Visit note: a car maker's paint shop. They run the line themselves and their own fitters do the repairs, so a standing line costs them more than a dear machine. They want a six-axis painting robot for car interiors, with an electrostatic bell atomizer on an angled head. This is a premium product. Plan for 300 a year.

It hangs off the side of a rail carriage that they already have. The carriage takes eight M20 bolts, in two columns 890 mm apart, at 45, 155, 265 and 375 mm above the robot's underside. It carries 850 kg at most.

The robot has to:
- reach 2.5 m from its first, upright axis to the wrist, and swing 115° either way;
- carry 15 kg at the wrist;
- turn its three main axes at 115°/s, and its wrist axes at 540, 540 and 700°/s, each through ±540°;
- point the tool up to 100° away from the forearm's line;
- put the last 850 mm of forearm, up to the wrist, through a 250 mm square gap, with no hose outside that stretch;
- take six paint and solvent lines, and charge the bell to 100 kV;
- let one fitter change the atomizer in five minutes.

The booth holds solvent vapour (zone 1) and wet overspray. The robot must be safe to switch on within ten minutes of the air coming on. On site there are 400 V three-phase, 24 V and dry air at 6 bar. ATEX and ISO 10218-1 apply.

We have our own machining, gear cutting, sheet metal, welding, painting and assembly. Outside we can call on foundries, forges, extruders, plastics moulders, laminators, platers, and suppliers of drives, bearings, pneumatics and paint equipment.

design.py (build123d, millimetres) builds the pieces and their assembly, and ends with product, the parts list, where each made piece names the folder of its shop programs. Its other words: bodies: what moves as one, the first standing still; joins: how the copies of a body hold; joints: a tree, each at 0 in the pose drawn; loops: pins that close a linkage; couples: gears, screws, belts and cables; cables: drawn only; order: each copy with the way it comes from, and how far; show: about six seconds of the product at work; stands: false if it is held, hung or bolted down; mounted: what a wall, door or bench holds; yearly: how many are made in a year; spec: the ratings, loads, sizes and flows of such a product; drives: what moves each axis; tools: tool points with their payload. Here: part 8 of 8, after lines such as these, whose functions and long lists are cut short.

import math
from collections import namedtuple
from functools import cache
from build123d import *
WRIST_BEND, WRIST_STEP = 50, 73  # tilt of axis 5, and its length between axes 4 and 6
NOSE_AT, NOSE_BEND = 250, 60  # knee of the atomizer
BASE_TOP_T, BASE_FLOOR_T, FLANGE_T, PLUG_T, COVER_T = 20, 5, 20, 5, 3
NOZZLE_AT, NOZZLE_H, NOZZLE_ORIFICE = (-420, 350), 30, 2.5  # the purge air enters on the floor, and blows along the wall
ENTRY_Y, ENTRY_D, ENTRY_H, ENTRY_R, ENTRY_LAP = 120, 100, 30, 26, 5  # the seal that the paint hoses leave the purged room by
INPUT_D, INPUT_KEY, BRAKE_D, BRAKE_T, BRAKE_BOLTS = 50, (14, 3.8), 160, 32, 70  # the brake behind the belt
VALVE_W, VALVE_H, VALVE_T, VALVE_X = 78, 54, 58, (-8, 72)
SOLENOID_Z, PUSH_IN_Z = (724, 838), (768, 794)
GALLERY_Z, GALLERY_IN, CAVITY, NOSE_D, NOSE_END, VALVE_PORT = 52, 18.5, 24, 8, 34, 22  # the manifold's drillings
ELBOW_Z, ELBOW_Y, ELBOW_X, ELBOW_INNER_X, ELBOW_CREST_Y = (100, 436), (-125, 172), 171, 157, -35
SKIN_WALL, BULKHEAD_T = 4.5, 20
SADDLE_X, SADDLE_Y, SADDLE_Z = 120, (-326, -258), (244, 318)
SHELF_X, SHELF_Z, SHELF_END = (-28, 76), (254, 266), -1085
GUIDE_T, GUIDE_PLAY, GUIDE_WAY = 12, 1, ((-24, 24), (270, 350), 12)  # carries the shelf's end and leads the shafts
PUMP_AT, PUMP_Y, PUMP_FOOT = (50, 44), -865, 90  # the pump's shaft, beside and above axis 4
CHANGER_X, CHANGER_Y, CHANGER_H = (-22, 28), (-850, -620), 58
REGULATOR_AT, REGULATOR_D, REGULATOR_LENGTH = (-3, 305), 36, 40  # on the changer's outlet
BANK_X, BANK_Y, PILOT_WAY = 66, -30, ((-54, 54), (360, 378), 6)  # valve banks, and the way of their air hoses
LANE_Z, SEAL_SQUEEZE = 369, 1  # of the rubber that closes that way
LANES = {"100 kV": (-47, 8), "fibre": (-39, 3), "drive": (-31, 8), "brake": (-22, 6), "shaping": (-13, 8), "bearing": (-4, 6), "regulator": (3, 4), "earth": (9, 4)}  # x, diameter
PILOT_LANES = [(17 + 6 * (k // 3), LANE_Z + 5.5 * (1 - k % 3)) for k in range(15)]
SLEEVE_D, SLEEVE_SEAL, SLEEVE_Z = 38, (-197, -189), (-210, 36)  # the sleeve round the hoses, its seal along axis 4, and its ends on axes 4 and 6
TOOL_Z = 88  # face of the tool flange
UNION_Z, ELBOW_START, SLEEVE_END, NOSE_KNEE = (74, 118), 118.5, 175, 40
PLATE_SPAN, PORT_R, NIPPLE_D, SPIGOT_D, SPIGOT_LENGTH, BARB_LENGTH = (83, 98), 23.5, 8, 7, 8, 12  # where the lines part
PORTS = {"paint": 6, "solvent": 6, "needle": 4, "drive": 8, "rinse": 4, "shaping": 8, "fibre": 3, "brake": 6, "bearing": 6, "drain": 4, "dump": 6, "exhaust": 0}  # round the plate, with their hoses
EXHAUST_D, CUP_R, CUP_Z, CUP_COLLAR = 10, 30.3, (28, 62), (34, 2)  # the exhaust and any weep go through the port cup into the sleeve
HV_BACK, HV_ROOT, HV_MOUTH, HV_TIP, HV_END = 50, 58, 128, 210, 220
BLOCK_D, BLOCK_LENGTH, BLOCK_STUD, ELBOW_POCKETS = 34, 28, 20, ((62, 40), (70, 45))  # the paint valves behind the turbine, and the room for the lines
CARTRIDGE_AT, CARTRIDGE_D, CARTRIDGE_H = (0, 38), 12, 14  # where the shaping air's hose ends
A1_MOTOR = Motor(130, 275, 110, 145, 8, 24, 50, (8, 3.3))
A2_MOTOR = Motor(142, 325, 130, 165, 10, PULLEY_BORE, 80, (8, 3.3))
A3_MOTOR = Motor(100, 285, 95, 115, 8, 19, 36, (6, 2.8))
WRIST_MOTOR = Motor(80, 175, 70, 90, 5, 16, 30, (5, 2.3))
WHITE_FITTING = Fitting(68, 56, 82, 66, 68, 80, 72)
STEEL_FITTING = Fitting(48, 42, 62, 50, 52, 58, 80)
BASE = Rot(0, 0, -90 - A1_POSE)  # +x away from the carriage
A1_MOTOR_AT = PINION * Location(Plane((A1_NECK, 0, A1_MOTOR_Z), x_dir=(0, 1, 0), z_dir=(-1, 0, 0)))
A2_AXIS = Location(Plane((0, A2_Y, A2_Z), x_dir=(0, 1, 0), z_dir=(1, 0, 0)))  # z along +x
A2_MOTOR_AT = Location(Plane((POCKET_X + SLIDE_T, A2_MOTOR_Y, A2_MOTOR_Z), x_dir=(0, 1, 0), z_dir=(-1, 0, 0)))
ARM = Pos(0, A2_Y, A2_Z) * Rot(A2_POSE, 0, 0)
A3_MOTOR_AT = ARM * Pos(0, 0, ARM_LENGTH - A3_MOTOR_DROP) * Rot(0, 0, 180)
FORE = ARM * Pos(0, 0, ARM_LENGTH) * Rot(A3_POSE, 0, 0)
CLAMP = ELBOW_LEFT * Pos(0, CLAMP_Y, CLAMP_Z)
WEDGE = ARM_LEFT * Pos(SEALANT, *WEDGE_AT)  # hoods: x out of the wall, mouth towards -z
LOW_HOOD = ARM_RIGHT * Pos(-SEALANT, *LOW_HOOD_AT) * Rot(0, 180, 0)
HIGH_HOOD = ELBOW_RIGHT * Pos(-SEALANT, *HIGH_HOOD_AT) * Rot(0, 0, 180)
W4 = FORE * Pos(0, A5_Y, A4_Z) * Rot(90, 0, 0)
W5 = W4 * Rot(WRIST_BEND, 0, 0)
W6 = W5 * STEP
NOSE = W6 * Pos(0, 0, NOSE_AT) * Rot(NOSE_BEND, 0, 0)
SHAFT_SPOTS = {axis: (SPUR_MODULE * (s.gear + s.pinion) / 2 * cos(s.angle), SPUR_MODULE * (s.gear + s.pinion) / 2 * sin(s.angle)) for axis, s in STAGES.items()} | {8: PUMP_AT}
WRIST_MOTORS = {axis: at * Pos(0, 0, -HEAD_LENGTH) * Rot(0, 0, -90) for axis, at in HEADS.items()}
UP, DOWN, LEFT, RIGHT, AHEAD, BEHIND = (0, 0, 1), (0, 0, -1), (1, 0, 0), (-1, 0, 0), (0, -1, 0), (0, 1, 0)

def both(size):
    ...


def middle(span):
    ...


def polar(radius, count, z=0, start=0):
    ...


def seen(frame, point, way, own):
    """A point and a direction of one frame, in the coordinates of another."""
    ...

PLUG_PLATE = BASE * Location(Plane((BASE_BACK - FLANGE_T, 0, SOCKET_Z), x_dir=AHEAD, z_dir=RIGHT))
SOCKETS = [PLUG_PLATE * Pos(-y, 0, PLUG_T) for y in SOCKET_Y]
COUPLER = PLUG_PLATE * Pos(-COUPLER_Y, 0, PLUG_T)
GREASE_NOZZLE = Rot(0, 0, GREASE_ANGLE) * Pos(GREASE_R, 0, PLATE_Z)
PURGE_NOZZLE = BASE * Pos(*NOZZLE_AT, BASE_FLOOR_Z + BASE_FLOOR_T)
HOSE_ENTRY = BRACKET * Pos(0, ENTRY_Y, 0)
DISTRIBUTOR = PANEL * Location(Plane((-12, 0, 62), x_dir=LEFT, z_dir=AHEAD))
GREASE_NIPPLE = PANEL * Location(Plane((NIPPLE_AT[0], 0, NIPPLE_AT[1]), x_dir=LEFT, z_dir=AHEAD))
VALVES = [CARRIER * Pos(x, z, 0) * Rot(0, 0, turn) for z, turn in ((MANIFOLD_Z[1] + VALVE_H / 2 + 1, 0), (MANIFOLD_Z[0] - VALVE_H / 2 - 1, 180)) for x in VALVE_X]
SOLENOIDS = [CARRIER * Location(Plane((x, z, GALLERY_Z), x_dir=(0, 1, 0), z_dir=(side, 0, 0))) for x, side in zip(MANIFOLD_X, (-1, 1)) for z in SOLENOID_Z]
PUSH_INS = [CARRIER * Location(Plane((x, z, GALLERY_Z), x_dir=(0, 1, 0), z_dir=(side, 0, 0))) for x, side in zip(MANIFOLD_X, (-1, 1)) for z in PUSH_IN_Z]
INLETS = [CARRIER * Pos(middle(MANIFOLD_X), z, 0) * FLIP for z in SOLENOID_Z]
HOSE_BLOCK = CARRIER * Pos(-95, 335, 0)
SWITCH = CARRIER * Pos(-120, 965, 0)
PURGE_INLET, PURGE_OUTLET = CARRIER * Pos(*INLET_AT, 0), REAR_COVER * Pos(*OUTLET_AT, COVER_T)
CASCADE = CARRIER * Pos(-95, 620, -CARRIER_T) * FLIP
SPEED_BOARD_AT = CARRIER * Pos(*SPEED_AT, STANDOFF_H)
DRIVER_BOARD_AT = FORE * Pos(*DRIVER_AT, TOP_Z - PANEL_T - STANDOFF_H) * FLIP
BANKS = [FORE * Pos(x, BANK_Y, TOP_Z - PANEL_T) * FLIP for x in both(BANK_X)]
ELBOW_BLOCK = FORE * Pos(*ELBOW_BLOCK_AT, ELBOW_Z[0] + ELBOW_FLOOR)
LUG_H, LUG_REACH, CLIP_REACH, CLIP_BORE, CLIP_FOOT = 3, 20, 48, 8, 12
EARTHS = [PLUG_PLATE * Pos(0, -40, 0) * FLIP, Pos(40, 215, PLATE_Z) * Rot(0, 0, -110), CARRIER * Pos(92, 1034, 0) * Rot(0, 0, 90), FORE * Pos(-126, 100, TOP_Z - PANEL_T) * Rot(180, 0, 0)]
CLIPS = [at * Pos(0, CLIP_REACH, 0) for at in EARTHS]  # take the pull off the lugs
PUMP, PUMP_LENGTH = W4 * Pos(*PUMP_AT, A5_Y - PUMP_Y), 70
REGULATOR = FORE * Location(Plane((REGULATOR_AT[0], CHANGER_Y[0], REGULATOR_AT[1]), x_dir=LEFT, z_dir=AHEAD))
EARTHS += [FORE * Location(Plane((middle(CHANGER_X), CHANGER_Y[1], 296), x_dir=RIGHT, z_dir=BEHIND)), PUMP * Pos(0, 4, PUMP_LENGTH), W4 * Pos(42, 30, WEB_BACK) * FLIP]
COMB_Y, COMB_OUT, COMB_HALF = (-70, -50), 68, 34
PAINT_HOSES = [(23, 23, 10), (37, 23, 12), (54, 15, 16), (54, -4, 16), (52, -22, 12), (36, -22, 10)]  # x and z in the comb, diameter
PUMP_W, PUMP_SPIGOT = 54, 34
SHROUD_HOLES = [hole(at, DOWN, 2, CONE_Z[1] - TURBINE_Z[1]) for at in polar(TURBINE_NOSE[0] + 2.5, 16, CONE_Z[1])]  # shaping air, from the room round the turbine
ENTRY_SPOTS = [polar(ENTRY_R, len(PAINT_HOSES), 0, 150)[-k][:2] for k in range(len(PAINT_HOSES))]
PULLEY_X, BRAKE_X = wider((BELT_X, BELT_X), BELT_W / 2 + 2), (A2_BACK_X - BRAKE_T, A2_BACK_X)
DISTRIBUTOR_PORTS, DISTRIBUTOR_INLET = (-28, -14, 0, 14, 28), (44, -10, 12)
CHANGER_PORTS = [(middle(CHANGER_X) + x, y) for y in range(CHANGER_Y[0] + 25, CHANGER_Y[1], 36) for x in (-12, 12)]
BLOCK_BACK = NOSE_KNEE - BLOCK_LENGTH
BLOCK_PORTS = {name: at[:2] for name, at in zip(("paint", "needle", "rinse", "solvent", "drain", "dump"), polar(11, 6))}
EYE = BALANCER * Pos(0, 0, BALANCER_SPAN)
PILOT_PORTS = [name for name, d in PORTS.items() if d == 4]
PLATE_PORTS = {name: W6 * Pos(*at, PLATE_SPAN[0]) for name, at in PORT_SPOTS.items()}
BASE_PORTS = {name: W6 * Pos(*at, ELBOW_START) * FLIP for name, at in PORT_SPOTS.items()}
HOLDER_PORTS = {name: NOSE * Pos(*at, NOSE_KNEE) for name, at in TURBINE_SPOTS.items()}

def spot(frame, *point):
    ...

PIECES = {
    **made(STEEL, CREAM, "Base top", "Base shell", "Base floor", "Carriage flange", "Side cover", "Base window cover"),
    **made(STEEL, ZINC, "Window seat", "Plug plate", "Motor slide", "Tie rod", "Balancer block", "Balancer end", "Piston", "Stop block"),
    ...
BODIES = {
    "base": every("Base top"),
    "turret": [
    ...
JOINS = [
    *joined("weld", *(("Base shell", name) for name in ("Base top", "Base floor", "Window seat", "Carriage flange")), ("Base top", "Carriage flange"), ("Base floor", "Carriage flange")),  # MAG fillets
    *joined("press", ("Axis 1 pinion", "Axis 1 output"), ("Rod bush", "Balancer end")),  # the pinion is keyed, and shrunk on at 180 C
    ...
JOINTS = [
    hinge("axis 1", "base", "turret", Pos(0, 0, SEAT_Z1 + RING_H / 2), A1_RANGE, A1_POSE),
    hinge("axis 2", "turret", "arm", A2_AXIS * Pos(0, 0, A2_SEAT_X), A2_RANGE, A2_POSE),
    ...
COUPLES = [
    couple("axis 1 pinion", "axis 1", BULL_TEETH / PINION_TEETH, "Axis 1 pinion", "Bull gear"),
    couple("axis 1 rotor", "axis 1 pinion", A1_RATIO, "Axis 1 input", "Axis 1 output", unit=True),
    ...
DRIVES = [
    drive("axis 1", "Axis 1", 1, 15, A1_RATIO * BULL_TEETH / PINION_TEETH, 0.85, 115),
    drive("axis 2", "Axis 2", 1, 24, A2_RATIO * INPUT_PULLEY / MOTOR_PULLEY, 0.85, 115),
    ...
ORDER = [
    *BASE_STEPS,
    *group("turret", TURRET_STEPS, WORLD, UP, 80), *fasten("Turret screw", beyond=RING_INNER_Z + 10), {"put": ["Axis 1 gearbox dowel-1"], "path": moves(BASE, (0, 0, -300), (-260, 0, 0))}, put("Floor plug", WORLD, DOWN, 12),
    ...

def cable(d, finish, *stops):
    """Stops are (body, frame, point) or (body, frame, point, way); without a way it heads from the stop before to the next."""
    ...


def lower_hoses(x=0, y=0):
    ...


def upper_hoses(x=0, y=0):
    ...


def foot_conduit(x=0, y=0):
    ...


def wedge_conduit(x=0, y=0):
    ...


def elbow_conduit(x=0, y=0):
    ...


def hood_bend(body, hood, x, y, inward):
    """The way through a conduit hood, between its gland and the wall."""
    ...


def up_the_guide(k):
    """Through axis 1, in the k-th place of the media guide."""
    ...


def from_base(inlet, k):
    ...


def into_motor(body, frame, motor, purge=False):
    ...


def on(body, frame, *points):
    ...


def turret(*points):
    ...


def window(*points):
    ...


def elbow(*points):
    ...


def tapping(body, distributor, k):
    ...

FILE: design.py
def push_in(at, way):
    return [("arm", at, (0, 0, z), way) for z in (10, 22)[:: way[2]]]


def valve_port(k, outlet):
    return ("arm", VALVES[k], (VALVE_PORT if outlet else -VALVE_PORT, VALVE_H / 2 + 10, 30), BEHIND if outlet else AHEAD)


def lug(body, k, way):
    """An earth lead's end, and its way through the clip."""
    clip = [(body, at, (2 * way[1], 0, CLIP_BORE / 2 + 1.5), way) for at in CLIPS[k : k + 1]]
    return [(body, EARTHS[k], (0, LUG_REACH, 2.5), way), *clip][:: way[1]]


def board_plug(body, board, x, y, way=DOWN):
    return (body, board, (x, y, 8), way)


def through_foot(k):
    """From the deck through the short steel conduit to behind the valve carrier."""
    x, y, _ = polar(13, 6)[k]
    return [*foot_conduit(x, y), *on("arm", ARM, (124 + x, 25 + y, 228), (104 + x, 22 + y, 285))]


def up_to_arm(k):
    x, y, _ = polar(13, 6)[k]
    return [*turret((50 + x, -70 + y, 660), (118 + x, -140 + y, 700)), *through_foot(k)]


CORES = [p[:2] for p in polar(15.5, 10, 0, -54) + polar(5.7, 4) + [(0, 0, 0)]]  # places in a conduit; the thickest lie outside in its bends


def over_elbow(k):
    """From inside the vertical arm through the dark conduit into the elbow."""
    x, y = CORES[k]
    return [*hood_bend("arm", LOW_HOOD, x, y, False), *elbow_conduit(-x, y), *hood_bend("forearm", HIGH_HOOD, x, -y, True)]


def from_behind(k):
    x, y = CORES[k]
    return [*on("arm", ARM, (-112, -34 + y, 890 - x / 2)), *over_elbow(k)]


def from_above(k):
    """Through the carrier's upper window, and down behind it."""
    x, y = CORES[k]
    return [*window((-79 + x / 2, 1000 + y, 4), (-98 + x / 2, 950 + y, -30)), *over_elbow(k)]


def through_wedge(k):
    """From under the deck through the long steel conduit into the vertical arm."""
    x, y = CORES[k]
    return [*turret((70 + x, -50 + y, 650), (160 + x, -120 + y, 690)), *wedge_conduit(x, y), *hood_bend("arm", WEDGE, x, y, True), *on("arm", ARM, (105, y, 400 + x))]


def up_to_elbow(k):
    x, y = CORES[k]
    return [*through_wedge(k), *on("arm", ARM, (20 + 2 * x, 60 + y, 600), (-70 + x, 45 + y, 830)), *from_behind(k)]


SPOKES = {name: at[:2] for name, at in zip(PORTS, polar(14, len(PORTS)))} | {"100 kV": (0, 0)}  # places in the wrist's sleeve


def through_wrist(x=0, y=0):
    return [("forearm", W4, (x, y, SLEEVE_Z[0]), UP), ("wrist bend", W4, (x, y, -35), UP), ("wrist knuckle", W5, (x, y, WRIST_STEP / 2), UP), ("atomizer", W6, (x, y, CUP_Z[0]), UP)]


def to_port_plate(name):
    """Through the shaft guide and the wrist, onto a line's nipple."""
    x, y = SPOKES[name]
    end = ("atomizer", W6, (0, 0, HV_BACK), UP) if name == "100 kV" else ("atomizer", PLATE_PORTS[name], (0, 0, -BARB_LENGTH), UP)
    return [("forearm", FORE, (x, SHELF_END - GUIDE_T / 2, 292 + y), AHEAD), *through_wrist(x, y), end]

def in_atomizer(name, finish):
    """On from the atomizer's base, round its bend to the turbine or the paint valves."""
    if name == "100 kV":
        start = [("atomizer", W6, (0, 0, HV_END), UP)]
    else:
        duct = [("atomizer", W6, (*(1.15 * v for v in SPOKES[name]), z), UP) for z in (ELBOW_START + 50, NOSE_AT - NOSE_KNEE)]
        start = [("atomizer", BASE_PORTS[name], (0, 0, -BARB_LENGTH), DOWN), *duct]
    if name in BLOCK_PORTS:
        end = [("atomizer", NOSE, (*BLOCK_PORTS[name], BLOCK_BACK + 1), UP)]
    elif name == "shaping":
        end = [("atomizer", NOSE, (0, 18, 2)), ("atomizer", NOSE, (*CARTRIDGE_AT, NOSE_KNEE + 10), UP)]
    else:
        end = [("atomizer", HOLDER_PORTS[name], (0, 0, z), UP) for z in (-BLOCK_LENGTH, -BARB_LENGTH)]
    return cable(PORTS.get(name, 8), finish, *start, *end)


def through_seal(x, z=LANE_Z):
    return [("forearm", FORE, (x, along, z), AHEAD) for along in (ELBOW_Y[0] + 3, ELBOW_Y[0] - BULKHEAD_T - 10)]


def over_motors(name):
    return [*elbow((-122, -10, 310), (-92, -25 - 5 * list(LANES).index(name), 374)), *through_seal(LANES[name][0])]


def along_forearm(name, x, z=LANE_Z):
    """Under the shell's roof past the colour changer, to the wrist."""
    lane = [("forearm", FORE, (x, along, z - drop), AHEAD) for along, drop in ((-450, 8), (-900, 10))]
    return [*lane, *elbow((SPOKES[name][0] - 6, -1020, 335 + SPOKES[name][1])), *to_port_plate(name)]


def to_atomizer(name):
    return [*over_motors(name), *along_forearm(name, LANES[name][0] - 26)]


def up_the_side(k):
    """From the loop at the window's foot up its edge, and across its top."""
    return window((-10, 398 - 10 * k, 48), (100 + 6 * k, 432 - 7 * k, 52), (126 + 4 * k, 540, 52 + 9 * k), (114 + 9 * k, 690, 80), (118 + 10 * k, 830, 82), (118 + 9 * k, 930, 70), (82 + 9 * k, 1000 + 7 * k, 62), (0, 1034 + 10 * k, 50))


def up_the_lattice(k):
    """From the arm's distributor in through the carrier's cross brace."""
    return [tapping("arm", HOSE_BLOCK, k), *window((-112 + 11 * k, 480, 22), (-84 + 10 * k, 575, 22), (-50 + 10 * k, 606, -3), (-38 + 9 * k, 690, -62))]


def pilot_hose(k):
    """From one valve of a bank to its head on the colour changer; the last three work the atomizer's paint valves."""
    across, high = PILOT_LANES[k]
    at, _ = seen(BANKS[k % 2], (10 * (k // 2) - 35, -55, 12), AHEAD, FORE)
    start = [("forearm", FORE, tuple(at), AHEAD), *elbow((at.X, -99, 432), ((at.X + across) / 2, -94, 388)), *through_seal(across, high)]
    if k >= len(CHANGER_PORTS):
        return cable(4, BLUE, *start, *along_forearm(PILOT_PORTS[k - len(CHANGER_PORTS)], -16, high + 8))
    x, y = CHANGER_PORTS[k]
    return cable(4, BLUE, *start, ("forearm", FORE, (across, y + 70, high), AHEAD), ("forearm", FORE, (x, y, SHELF_Z[1] + CHANGER_H + 28), DOWN))


def paint_hose(k, finish):
    comb_x, comb_z, d = PAINT_HOSES[k]
    x, y, _ = polar(18, 6, 0, 150)[-k]
    across, high, port = 86 + 15 * (k % 2), 303 - 14 * (k // 2), CHANGER_PORTS[2 * (5 - k)][1]
    entry = [("turret", HOSE_ENTRY, (*ENTRY_SPOTS[k], z), UP) for z in (-ENTRY_H, COVER_T)]
    lower = [*turret((110 + 2 * x, -20 + y, 620)), *entry, *lower_hoses(x, y), *upper_hoses(x, y)]
    comb = [("forearm", CLAMP, (comb_x, COMB_Y[1], comb_z), AHEAD), ("forearm", CLAMP, (comb_x, COMB_Y[0], comb_z), AHEAD)]
    slot = [*elbow((across + 74, -180, high - 4)), ("forearm", FORE, (across + 3, SADDLE_Y[1] - 4, high), (-1, -4, 0)), *elbow((across - 30, -420, max(high - 6, SHELF_Z[1] + d)), (across - 30, port + 70, SHELF_Z[1] + 24))]
    return cable(d, finish, *from_base(COUPLER * Pos(polar(28, 8)[k]), k), *lower, *comb, *slot, ("forearm", FORE, (CHANGER_X[1] + 16, port, SHELF_Z[1] + 22), (-1, -1, 0)))


# Supply rails, all from the cabinet outside the booth through the two sockets:
#   servo power, 400 V from one amplifier an axis: axis 1 12 A (30 peak), axis 2 16 A (40), axis 3 7 A (18), wrist and pump 3 A (8) each;
#   each motor's hybrid cable also carries its resolver, its thermistor and its 24 V brake (1 A), switched by the amplifier;
#   24 V 1 A to the brake on the axis 2 reducer, switched with that of its motor;
#   24 V 3 A with the CAN bus, to the speed board (proportional valves, solenoids, bell fibre) and the driver board (pilot valves);
#   24 V 0.5 A to the cascade from the cabinet's high-voltage controller, which reads its voltage and current back, and trips on 0.1 mA or a fast rise;
#   an intrinsically safe loop from the cabinet's purge relay, through the outlet valve's flow contact and the pressure switch;
#   a 4 mm2 earth, from the sockets to a lug on the base, on each link, on colour changer and pump, and on the wrist.
# The stop circuit cuts the amplifiers and the cascade and drops the brakes; the bleed resistor then empties the bell in 2 s.
# The purge relay lets no rail on until the outlet's flow contact has stood for 5 minutes, and cuts them all when the overpressure fails.
# That is six volumes of the room (450 l): 400 l/min enter on the base's floor and rise through turret and arm, and 150 l/min at the arm's top.
# Air at 6 bar goes through three distributors to the arm's purge inlet and each motor's, the pilot valves and the turbine's bearings, and through
# the manifold's solenoids to the proportional valves: turbine drive, turbine brake, shaping air and the paint's pressure regulator.
# Base, turret, steel conduits, arm and elbow are one purged room, which ends at the deck's hose entry and at the bulkhead's seal.
BLUE, RED, CLEAR, DARK, YELLOW, EARTH = "#1470d8 plastic", "#c8142d plastic", "#d5d5d8 plastic", "black rubber", "#d6c21e plastic", "#9db52a plastic"
POWER = [SOCKETS[k // 4] * Pos(0, 26 * (k % 4) - 39, 0) for k in range(8)] + [SOCKETS[k] * Pos(0, y, 0) for k, y in ((0, 52), (0, -52), (1, -52))]
CONDUITS = [
    cable(WHITE_FITTING.conduit, "#e4e2da plastic", *lower_hoses()[1:-1]),
    cable(WHITE_FITTING.conduit, "#e4e2da plastic", *upper_hoses()[1:-1]),
    cable(STEEL_FITTING.conduit, "#7d7668 metal", *foot_conduit()[1:-1]),
    cable(STEEL_FITTING.conduit, "#7d7668 metal", *wedge_conduit()[1:-1]),
    cable(STEEL_FITTING.conduit, "#35322d metal", *elbow_conduit()[1:-1]),
    # The sleeve insulates the wrist, shuts its gear room between port cup and sleeve seal, and leads the turbine's exhaust back into the forearm.
    cable(SLEEVE_D, "white plastic", *through_wrist(), ("atomizer", W6, (0, 0, SLEEVE_Z[1]), UP)),
]
LEADS = [
    cable(13, DARK, *from_base(POWER[0], 6), *turret((90, 20, 600), (235, 25, 594), (285, 80, 594)), *into_motor("turret", A1_MOTOR_AT, A1_MOTOR)),
    cable(14, DARK, *from_base(POWER[1], 7), *turret((110, -45, 570), (275, -50, 560), (315, -125, 555), (265, -188, 562)), *into_motor("turret", A2_MOTOR_AT, A2_MOTOR)),
    cable(12, DARK, *from_base(POWER[2], 8), *up_to_arm(0), *on("arm", ARM, (55, 10, 520)), *into_motor("arm", A3_MOTOR_AT, A3_MOTOR)),
    *(
        cable(9, DARK, *from_base(POWER[3 + k], 9 + k), *up_to_elbow(k), *elbow((-116, 70, 235 + 10 * k), (-122, 165, 250 + 10 * k), (SHAFT_SPOTS[axis][0] * 1.1 - 42, 214, 270 + SHAFT_SPOTS[axis][1])), *into_motor("forearm", at, WRIST_MOTOR))
        for k, (axis, at) in enumerate(WRIST_MOTORS.items())
    ),
    cable(6, YELLOW, *from_base(POWER[7], 13), *up_to_arm(2), *window((85, 400, -40), (30, 480, -18), (60, 640, -25), (75, 900, -25), (62, 975, 6), (28, 986, 52)), board_plug("arm", SPEED_BOARD_AT, 23.8, 1)),
    cable(6, YELLOW, board_plug("arm", SPEED_BOARD_AT, -23.1, 1, UP), *window((-62, 996, 38)), *from_above(10), *elbow((-122, 25, 300), (-85, 80, 395)), board_plug("forearm", DRIVER_BOARD_AT, 58, 1)),
    *(cable(5, DARK, board_plug("forearm", DRIVER_BOARD_AT, -x / 2, -26, UP), *elbow((0.8 * x, 74, 412), (1.25 * x, 68, 430)), ("forearm", at, (0, 55, 14), AHEAD)) for x, at in zip(both(BANK_X), BANKS)),
    *(cable(4, DARK, ("arm", VALVES[k], (0, VALVE_H / 2 + 14, 30), BEHIND), *window((x / 2 + 8, 972, 38), (x / 8 - 10, 974, 58)), board_plug("arm", SPEED_BOARD_AT, 3.7 + 4 * k, -27.5)) for k, x in enumerate(VALVE_X)),
    *(
        cable(4, DARK, ("arm", VALVES[2 + k], (0, VALVE_H / 2 + 14, 30), BEHIND), *window((x / 2, 590, 8), (x / 2 + 20, 620, -22), (55 + x / 4, 900, -18), (48 + 8 * k, 965, 4), (16, 962, 48)), board_plug("arm", SPEED_BOARD_AT, 11.7 + 4 * k, -27.5))
        for k, x in enumerate(VALVE_X)
    ),
    *(
        cable(4, DARK, ("arm", at, (0, -18 * side, 59), (0, -side, 0)), *window((side * 116, z + 30, 12), (side * 116, (z + 920) / 2, 12), (side * 116, 925, 40), (side * 60 - 20, 950, 62)), board_plug("arm", SPEED_BOARD_AT, 4 * k - 15.7, -27.5))
        for k, (at, (side, z)) in enumerate(zip(SOLENOIDS, ((s, z) for s in (-1, 1) for z in SOLENOID_Z)))
    ),
    cable(5, BLUE, *from_base(POWER[9], 17), *through_wedge(7), *on("arm", ARM, (70, 45, 600), (52, 50, 740)), ("arm", PURGE_OUTLET, (0, -16, -22), UP)),
    cable(5, BLUE, ("arm", PURGE_OUTLET, (0, 16, -22), DOWN), *on("arm", ARM, (40, 30, 825), (-60, -20, 890)), *window((-80, 950, -3), (-84, 975, 14)), ("arm", SWITCH, (15, 10, 12), RIGHT)),
    cable(5, DARK, *from_base(POWER[10], 18), *turret((20, 40, 540), (-70, 62, 555), (-135, 55, 570), (-175, -20, 720)), ("turret", A2_AXIS, (BRAKE_D / 2, 0, middle(BRAKE_X)), RIGHT)),
    cable(6, DARK, *from_base(POWER[8], 16), *through_wedge(6), *on("arm", ARM, (30, 10, 420), (-45, -15, 385)), ("arm", CASCADE, (-14, -190, 30), BEHIND)),
    cable(8, RED, ("arm", CASCADE, (12, 190, 40), BEHIND), *from_behind(4), *to_atomizer("100 kV")),
    cable(3, YELLOW, ("arm", SPEED_BOARD_AT, (-2, 28, 8), BEHIND), *window((-50, 1032, 18)), *from_above(14), *to_atomizer("fibre")),
    in_atomizer("100 kV", RED),
    in_atomizer("fibre", YELLOW),
    cable(4, EARTH, ("base", SOCKETS[1], (0, 52, -20), DOWN), *on("base", PLUG_PLATE, (25, 58, -40)), *lug("base", 0, AHEAD)),
    cable(4, EARTH, *lug("base", 0, BEHIND), *on("base", PLUG_PLATE, (0, 45, -45)), *up_the_guide(15), *turret((105, 70, 532), (130, 160, 515)), *lug("turret", 1, AHEAD)),
    cable(4, EARTH, *lug("turret", 1, BEHIND), *turret((140, 160, 518), (110, 20, 540)), *up_to_arm(1), *window((95, 600, -24), (88, 920, -20), (52, 985, 2), (18, 1016, 16)), *lug("arm", 2, AHEAD)),
    cable(4, EARTH, *lug("arm", 2, BEHIND), *window((22, 1012, 12), (66, 985, 4), (92, 940, -16), (70, 880, -24), (-50, 862, -22)), *from_behind(13), *elbow((-128, 10, 310), (-130, 12, 425)), *lug("forearm", 3, AHEAD)),
    cable(4, EARTH, *lug("forearm", 3, BEHIND), *elbow((-124, 5, 425), (-70, -55, 385)), *through_seal(LANES["earth"][0]), *elbow((6, -560, 358)), *lug("forearm", 4, AHEAD)),
    cable(4, EARTH, *lug("forearm", 4, BEHIND), *elbow((18, -606, 345), (40, -640, 358), (48, -900, 362)), *lug("forearm", 5, AHEAD)),
    cable(4, EARTH, *lug("forearm", 5, BEHIND), *elbow((42, -960, 362), (16, -1040, 345), (15, SHELF_END - GUIDE_T / 2, 338), (26, -1150, 342)), *lug("forearm", 6, AHEAD)),
]
AIR = [
    cable(8, BLUE, ("base", COUPLER * Pos(polar(28, 8)[6]), (0, 0, -20), DOWN), *on("base", BASE, (-390, 230, 150)), *(("base", PURGE_NOZZLE, (0, 0, z), DOWN) for z in (NOZZLE_H + 4, NOZZLE_H - 10))),
    cable(12, BLUE, *from_base(COUPLER * Pos(polar(28, 8)[7]), 14), *turret((120, -35, 545), (285, -38, 535), (338, -92, 548)), ("turret", DISTRIBUTOR, DISTRIBUTOR_INLET, RIGHT)),
    cable(6, BLUE, tapping("turret", DISTRIBUTOR, 4), *turret((250, -160, 645), (228, -188, 630)), *into_motor("turret", A2_MOTOR_AT, A2_MOTOR, True)),
    cable(6, BLUE, tapping("turret", DISTRIBUTOR, 3), *turret((248, -138, 672), (298, -118, 680), (305, 10, 665), (250, 120, 648)), *into_motor("turret", A1_MOTOR_AT, A1_MOTOR, True)),
    *(cable(8, BLUE, tapping("turret", DISTRIBUTOR, k), *turret((160 + 14 * k, -172, 680)), *through_foot(3 + k), *window((30 + 12 * k, y - 70, -80)), *push_in(INLETS[k], DOWN)) for k, y in enumerate(SOLENOID_Z)),
    cable(10, BLUE, tapping("turret", DISTRIBUTOR, 2), *turret((188, -176, 678)), *through_foot(5), *window((88, 345, -40), (55, 368, 6), (0, 336, 18)), ("arm", HOSE_BLOCK, DISTRIBUTOR_INLET, RIGHT)),
    *(cable(6, BLUE, *up_the_lattice(k), *from_behind(6 + k), *elbow((-122, 20, 320), (-112, 50, 378), (1.4 * x, 72, 415)), ("forearm", BANKS[k], (-0.4 * x, 55, 12), AHEAD)) for k, x in enumerate(both(BANK_X))),
    cable(8, BLUE, *up_the_lattice(2), *from_behind(9), *elbow((-118, 10, 205), (-50, 20, 150), (55, 35, 140), (96, 72, 132)), ("forearm", ELBOW_BLOCK, DISTRIBUTOR_INLET, RIGHT)),
    cable(6, BLUE, *up_the_lattice(3), *into_motor("arm", A3_MOTOR_AT, A3_MOTOR, True)),
    cable(6, BLUE, tapping("arm", HOSE_BLOCK, 4), *window((-42, 404, 24), (30, 366, 32), (118, 410, 28), (136, 560, 26), (136, 700, 20), (134, 900, 22), (122, 1010, 26), (60, 1050, 26), (-50, 1046, 44)), ("arm", PURGE_INLET, (0, 0, 14), DOWN)),
    cable(4, BLUE, ("arm", SWITCH, (0, 52, 12), BEHIND), *window((-104, 1030, 22), (-84, 1008, 8), (-74, 985, -14)), *on("arm", ARM, (-62, -5, 880), (20, 40, 800)), ("arm", PURGE_OUTLET, (16, 0, -22), UP)),  # the switch's reference
    *(
        cable(6, BLUE, tapping("forearm", ELBOW_BLOCK, k), *elbow((DISTRIBUTOR_PORTS[k], 188, 175), (0.6 * SHAFT_SPOTS[axis][0], 190, 250 + SHAFT_SPOTS[axis][1])), *into_motor("forearm", WRIST_MOTORS[axis], WRIST_MOTOR, True))
        for k, axis in ((0, 4), (1, 6), (3, 5), (4, 8))
    ),
    cable(6, BLUE, tapping("forearm", ELBOW_BLOCK, 2), *elbow((0, 182, 190), (0, 170, 335), (4, 90, 372)), *through_seal(LANES["bearing"][0]), *along_forearm("bearing", LANES["bearing"][0] - 26)),  # the bearings' air is never shut off
    *(cable(8, BLUE, *push_in(PUSH_INS[2 + k], UP), *window((134 - 12 * k, 815 + 8 * k, 84 - 6 * k), (136, 925, 44 + 10 * k), (96 + 4 * k, 1010 - 22 * k, 44 - 4 * k), (x + 2, 1000 - 25 * k, 56 - 22 * k)), valve_port(k, False)) for k, x in enumerate(VALVE_X)),
    *(cable(8, BLUE, *push_in(PUSH_INS[k], UP), *window((-110 - 14 * k, 738, 80), (-100 - 14 * k, 610, 46), (-62 - 12 * k, 490 - 30 * k, 40), (-8 + 70 * k, 500 - 50 * k, 34)), valve_port(2 + k, False)) for k in (0, 1)),
    cable(8, BLUE, valve_port(2, True), *window((-78, 545, 50), (-76, 445, 52)), *up_the_side(0), *from_above(5), *to_atomizer("drive")),
    cable(8, BLUE, valve_port(3, True), *window((-20, 560, 56), (-84, 450, 62)), *up_the_side(1), *from_above(8), *to_atomizer("shaping")),
    cable(6, BLUE, valve_port(0, True), *window((4, 1000, 62), (-45, 1018, 50)), *from_above(11), *to_atomizer("brake")),
    cable(4, BLUE, valve_port(1, True), *window((70, 1005, 40), (-30, 1028, 38)), *from_above(12), *over_motors("regulator"), *elbow((-16, -450, 366), (-22, -840, 362), (-8, -870, 345)), ("forearm", REGULATOR, (0, REGULATOR_D / 2, 20), AHEAD)),
    *(pilot_hose(k) for k in range(len(PILOT_LANES))),
    *(in_atomizer(name, BLUE) for name in ("drive", "brake", "bearing", "shaping", *PILOT_PORTS)),
]
PAINT = [
    *(paint_hose(k, finish) for k, finish in enumerate((BLUE, RED, CLEAR, CLEAR, CLEAR, BLUE))),
    cable(6, CLEAR, ("forearm", REGULATOR, (0, 0, REGULATOR_LENGTH), UP), ("forearm", PUMP, (-PUMP_W / 2, -10, 50), LEFT)),
    cable(6, CLEAR, ("forearm", PUMP, (-14, -10, PUMP_LENGTH), UP), *to_port_plate("paint")),
    *(cable(6, CLEAR, ("forearm", FORE, (x, CHANGER_Y[0], SHELF_Z[1] + 14), AHEAD), ("forearm", FORE, (x, PUMP_Y - PUMP_FOOT, SHELF_Z[1] + 14), AHEAD), *to_port_plate(name)) for name, x in (("solvent", -14), ("dump", 18))),
    *(in_atomizer(name, CLEAR) for name in ("paint", "solvent", "dump")),
]
# A shot of grease every 500 hours, while axis 1 runs through its range; the pinion carries it on to the teeth that the nozzle doesn't pass.
GREASE = [cable(6, CLEAR, ("turret", GREASE_NIPPLE, (0, 0, -10), DOWN), ("turret", GREASE_NIPPLE, (0, 0, -24), DOWN), *turret((320, 20, 620), (280, 170, 590), (60, 235, 590)), *(("turret", GREASE_NOZZLE, (0, 0, z), DOWN) for z in (24, 10)))]

product = {
    "name": "Six-axis painting robot",
    "yearly": 300,
    "pieces": PIECES,
    "bodies": BODIES,
    "joins": JOINS,
    "joints": JOINTS,
    "couples": COUPLES,
    "loops": [{"between": ["piston", "arm"], "at": spot(EYE, 0, 0, 0), "axis": list(LEFT)}],
    "drives": DRIVES,
    "tools": [{"on": "Tool flange-1", "at": spot(W6, 0, 0, TOOL_Z), "payload_kg": 15}],
    "cables": CONDUITS + LEADS + AIR + PAINT + GREASE,
    "order": ORDER,
    "show": [
        {"move": {"axis 1": 35, "axis 2": -25, "axis 3": 5, "axis 4": 90, "axis 5": -50, "axis 6": -60, "bell": 720, "shaft 8": 90}, "seconds": 1.2},
        {"move": {"axis 1": 120, "axis 2": 10, "axis 3": -35, "axis 4": 40, "axis 5": 60, "axis 6": -140, "bell": 2160, "shaft 8": 270}, "seconds": 1.8},
        {"move": {"axis 1": 40, "axis 2": 22, "axis 3": -60, "axis 4": -60, "axis 5": 110, "axis 6": 30, "bell": 3600, "shaft 8": 450}, "seconds": 1.8},
        {"move": {"axis 1": 0, "axis 2": 0, "axis 3": 0, "axis 4": 0, "axis 5": 0, "axis 6": 0, "bell": 4320, "shaft 8": 540}, "seconds": 1.4},
    ],
    "stands": False,
    "mounted": ["Carriage flange-1"],
    "spec": {"grams": 750000, "flows": [{"of": "air", "bar": 3, "in": spot(NOSE, *CARTRIDGE_AT, NOSE_KNEE + 4), "out": spot(NOSE, SHROUD_HOLES[0].at - (0, 0, 2)), "bore": 1.5}]},  # shaping air
}
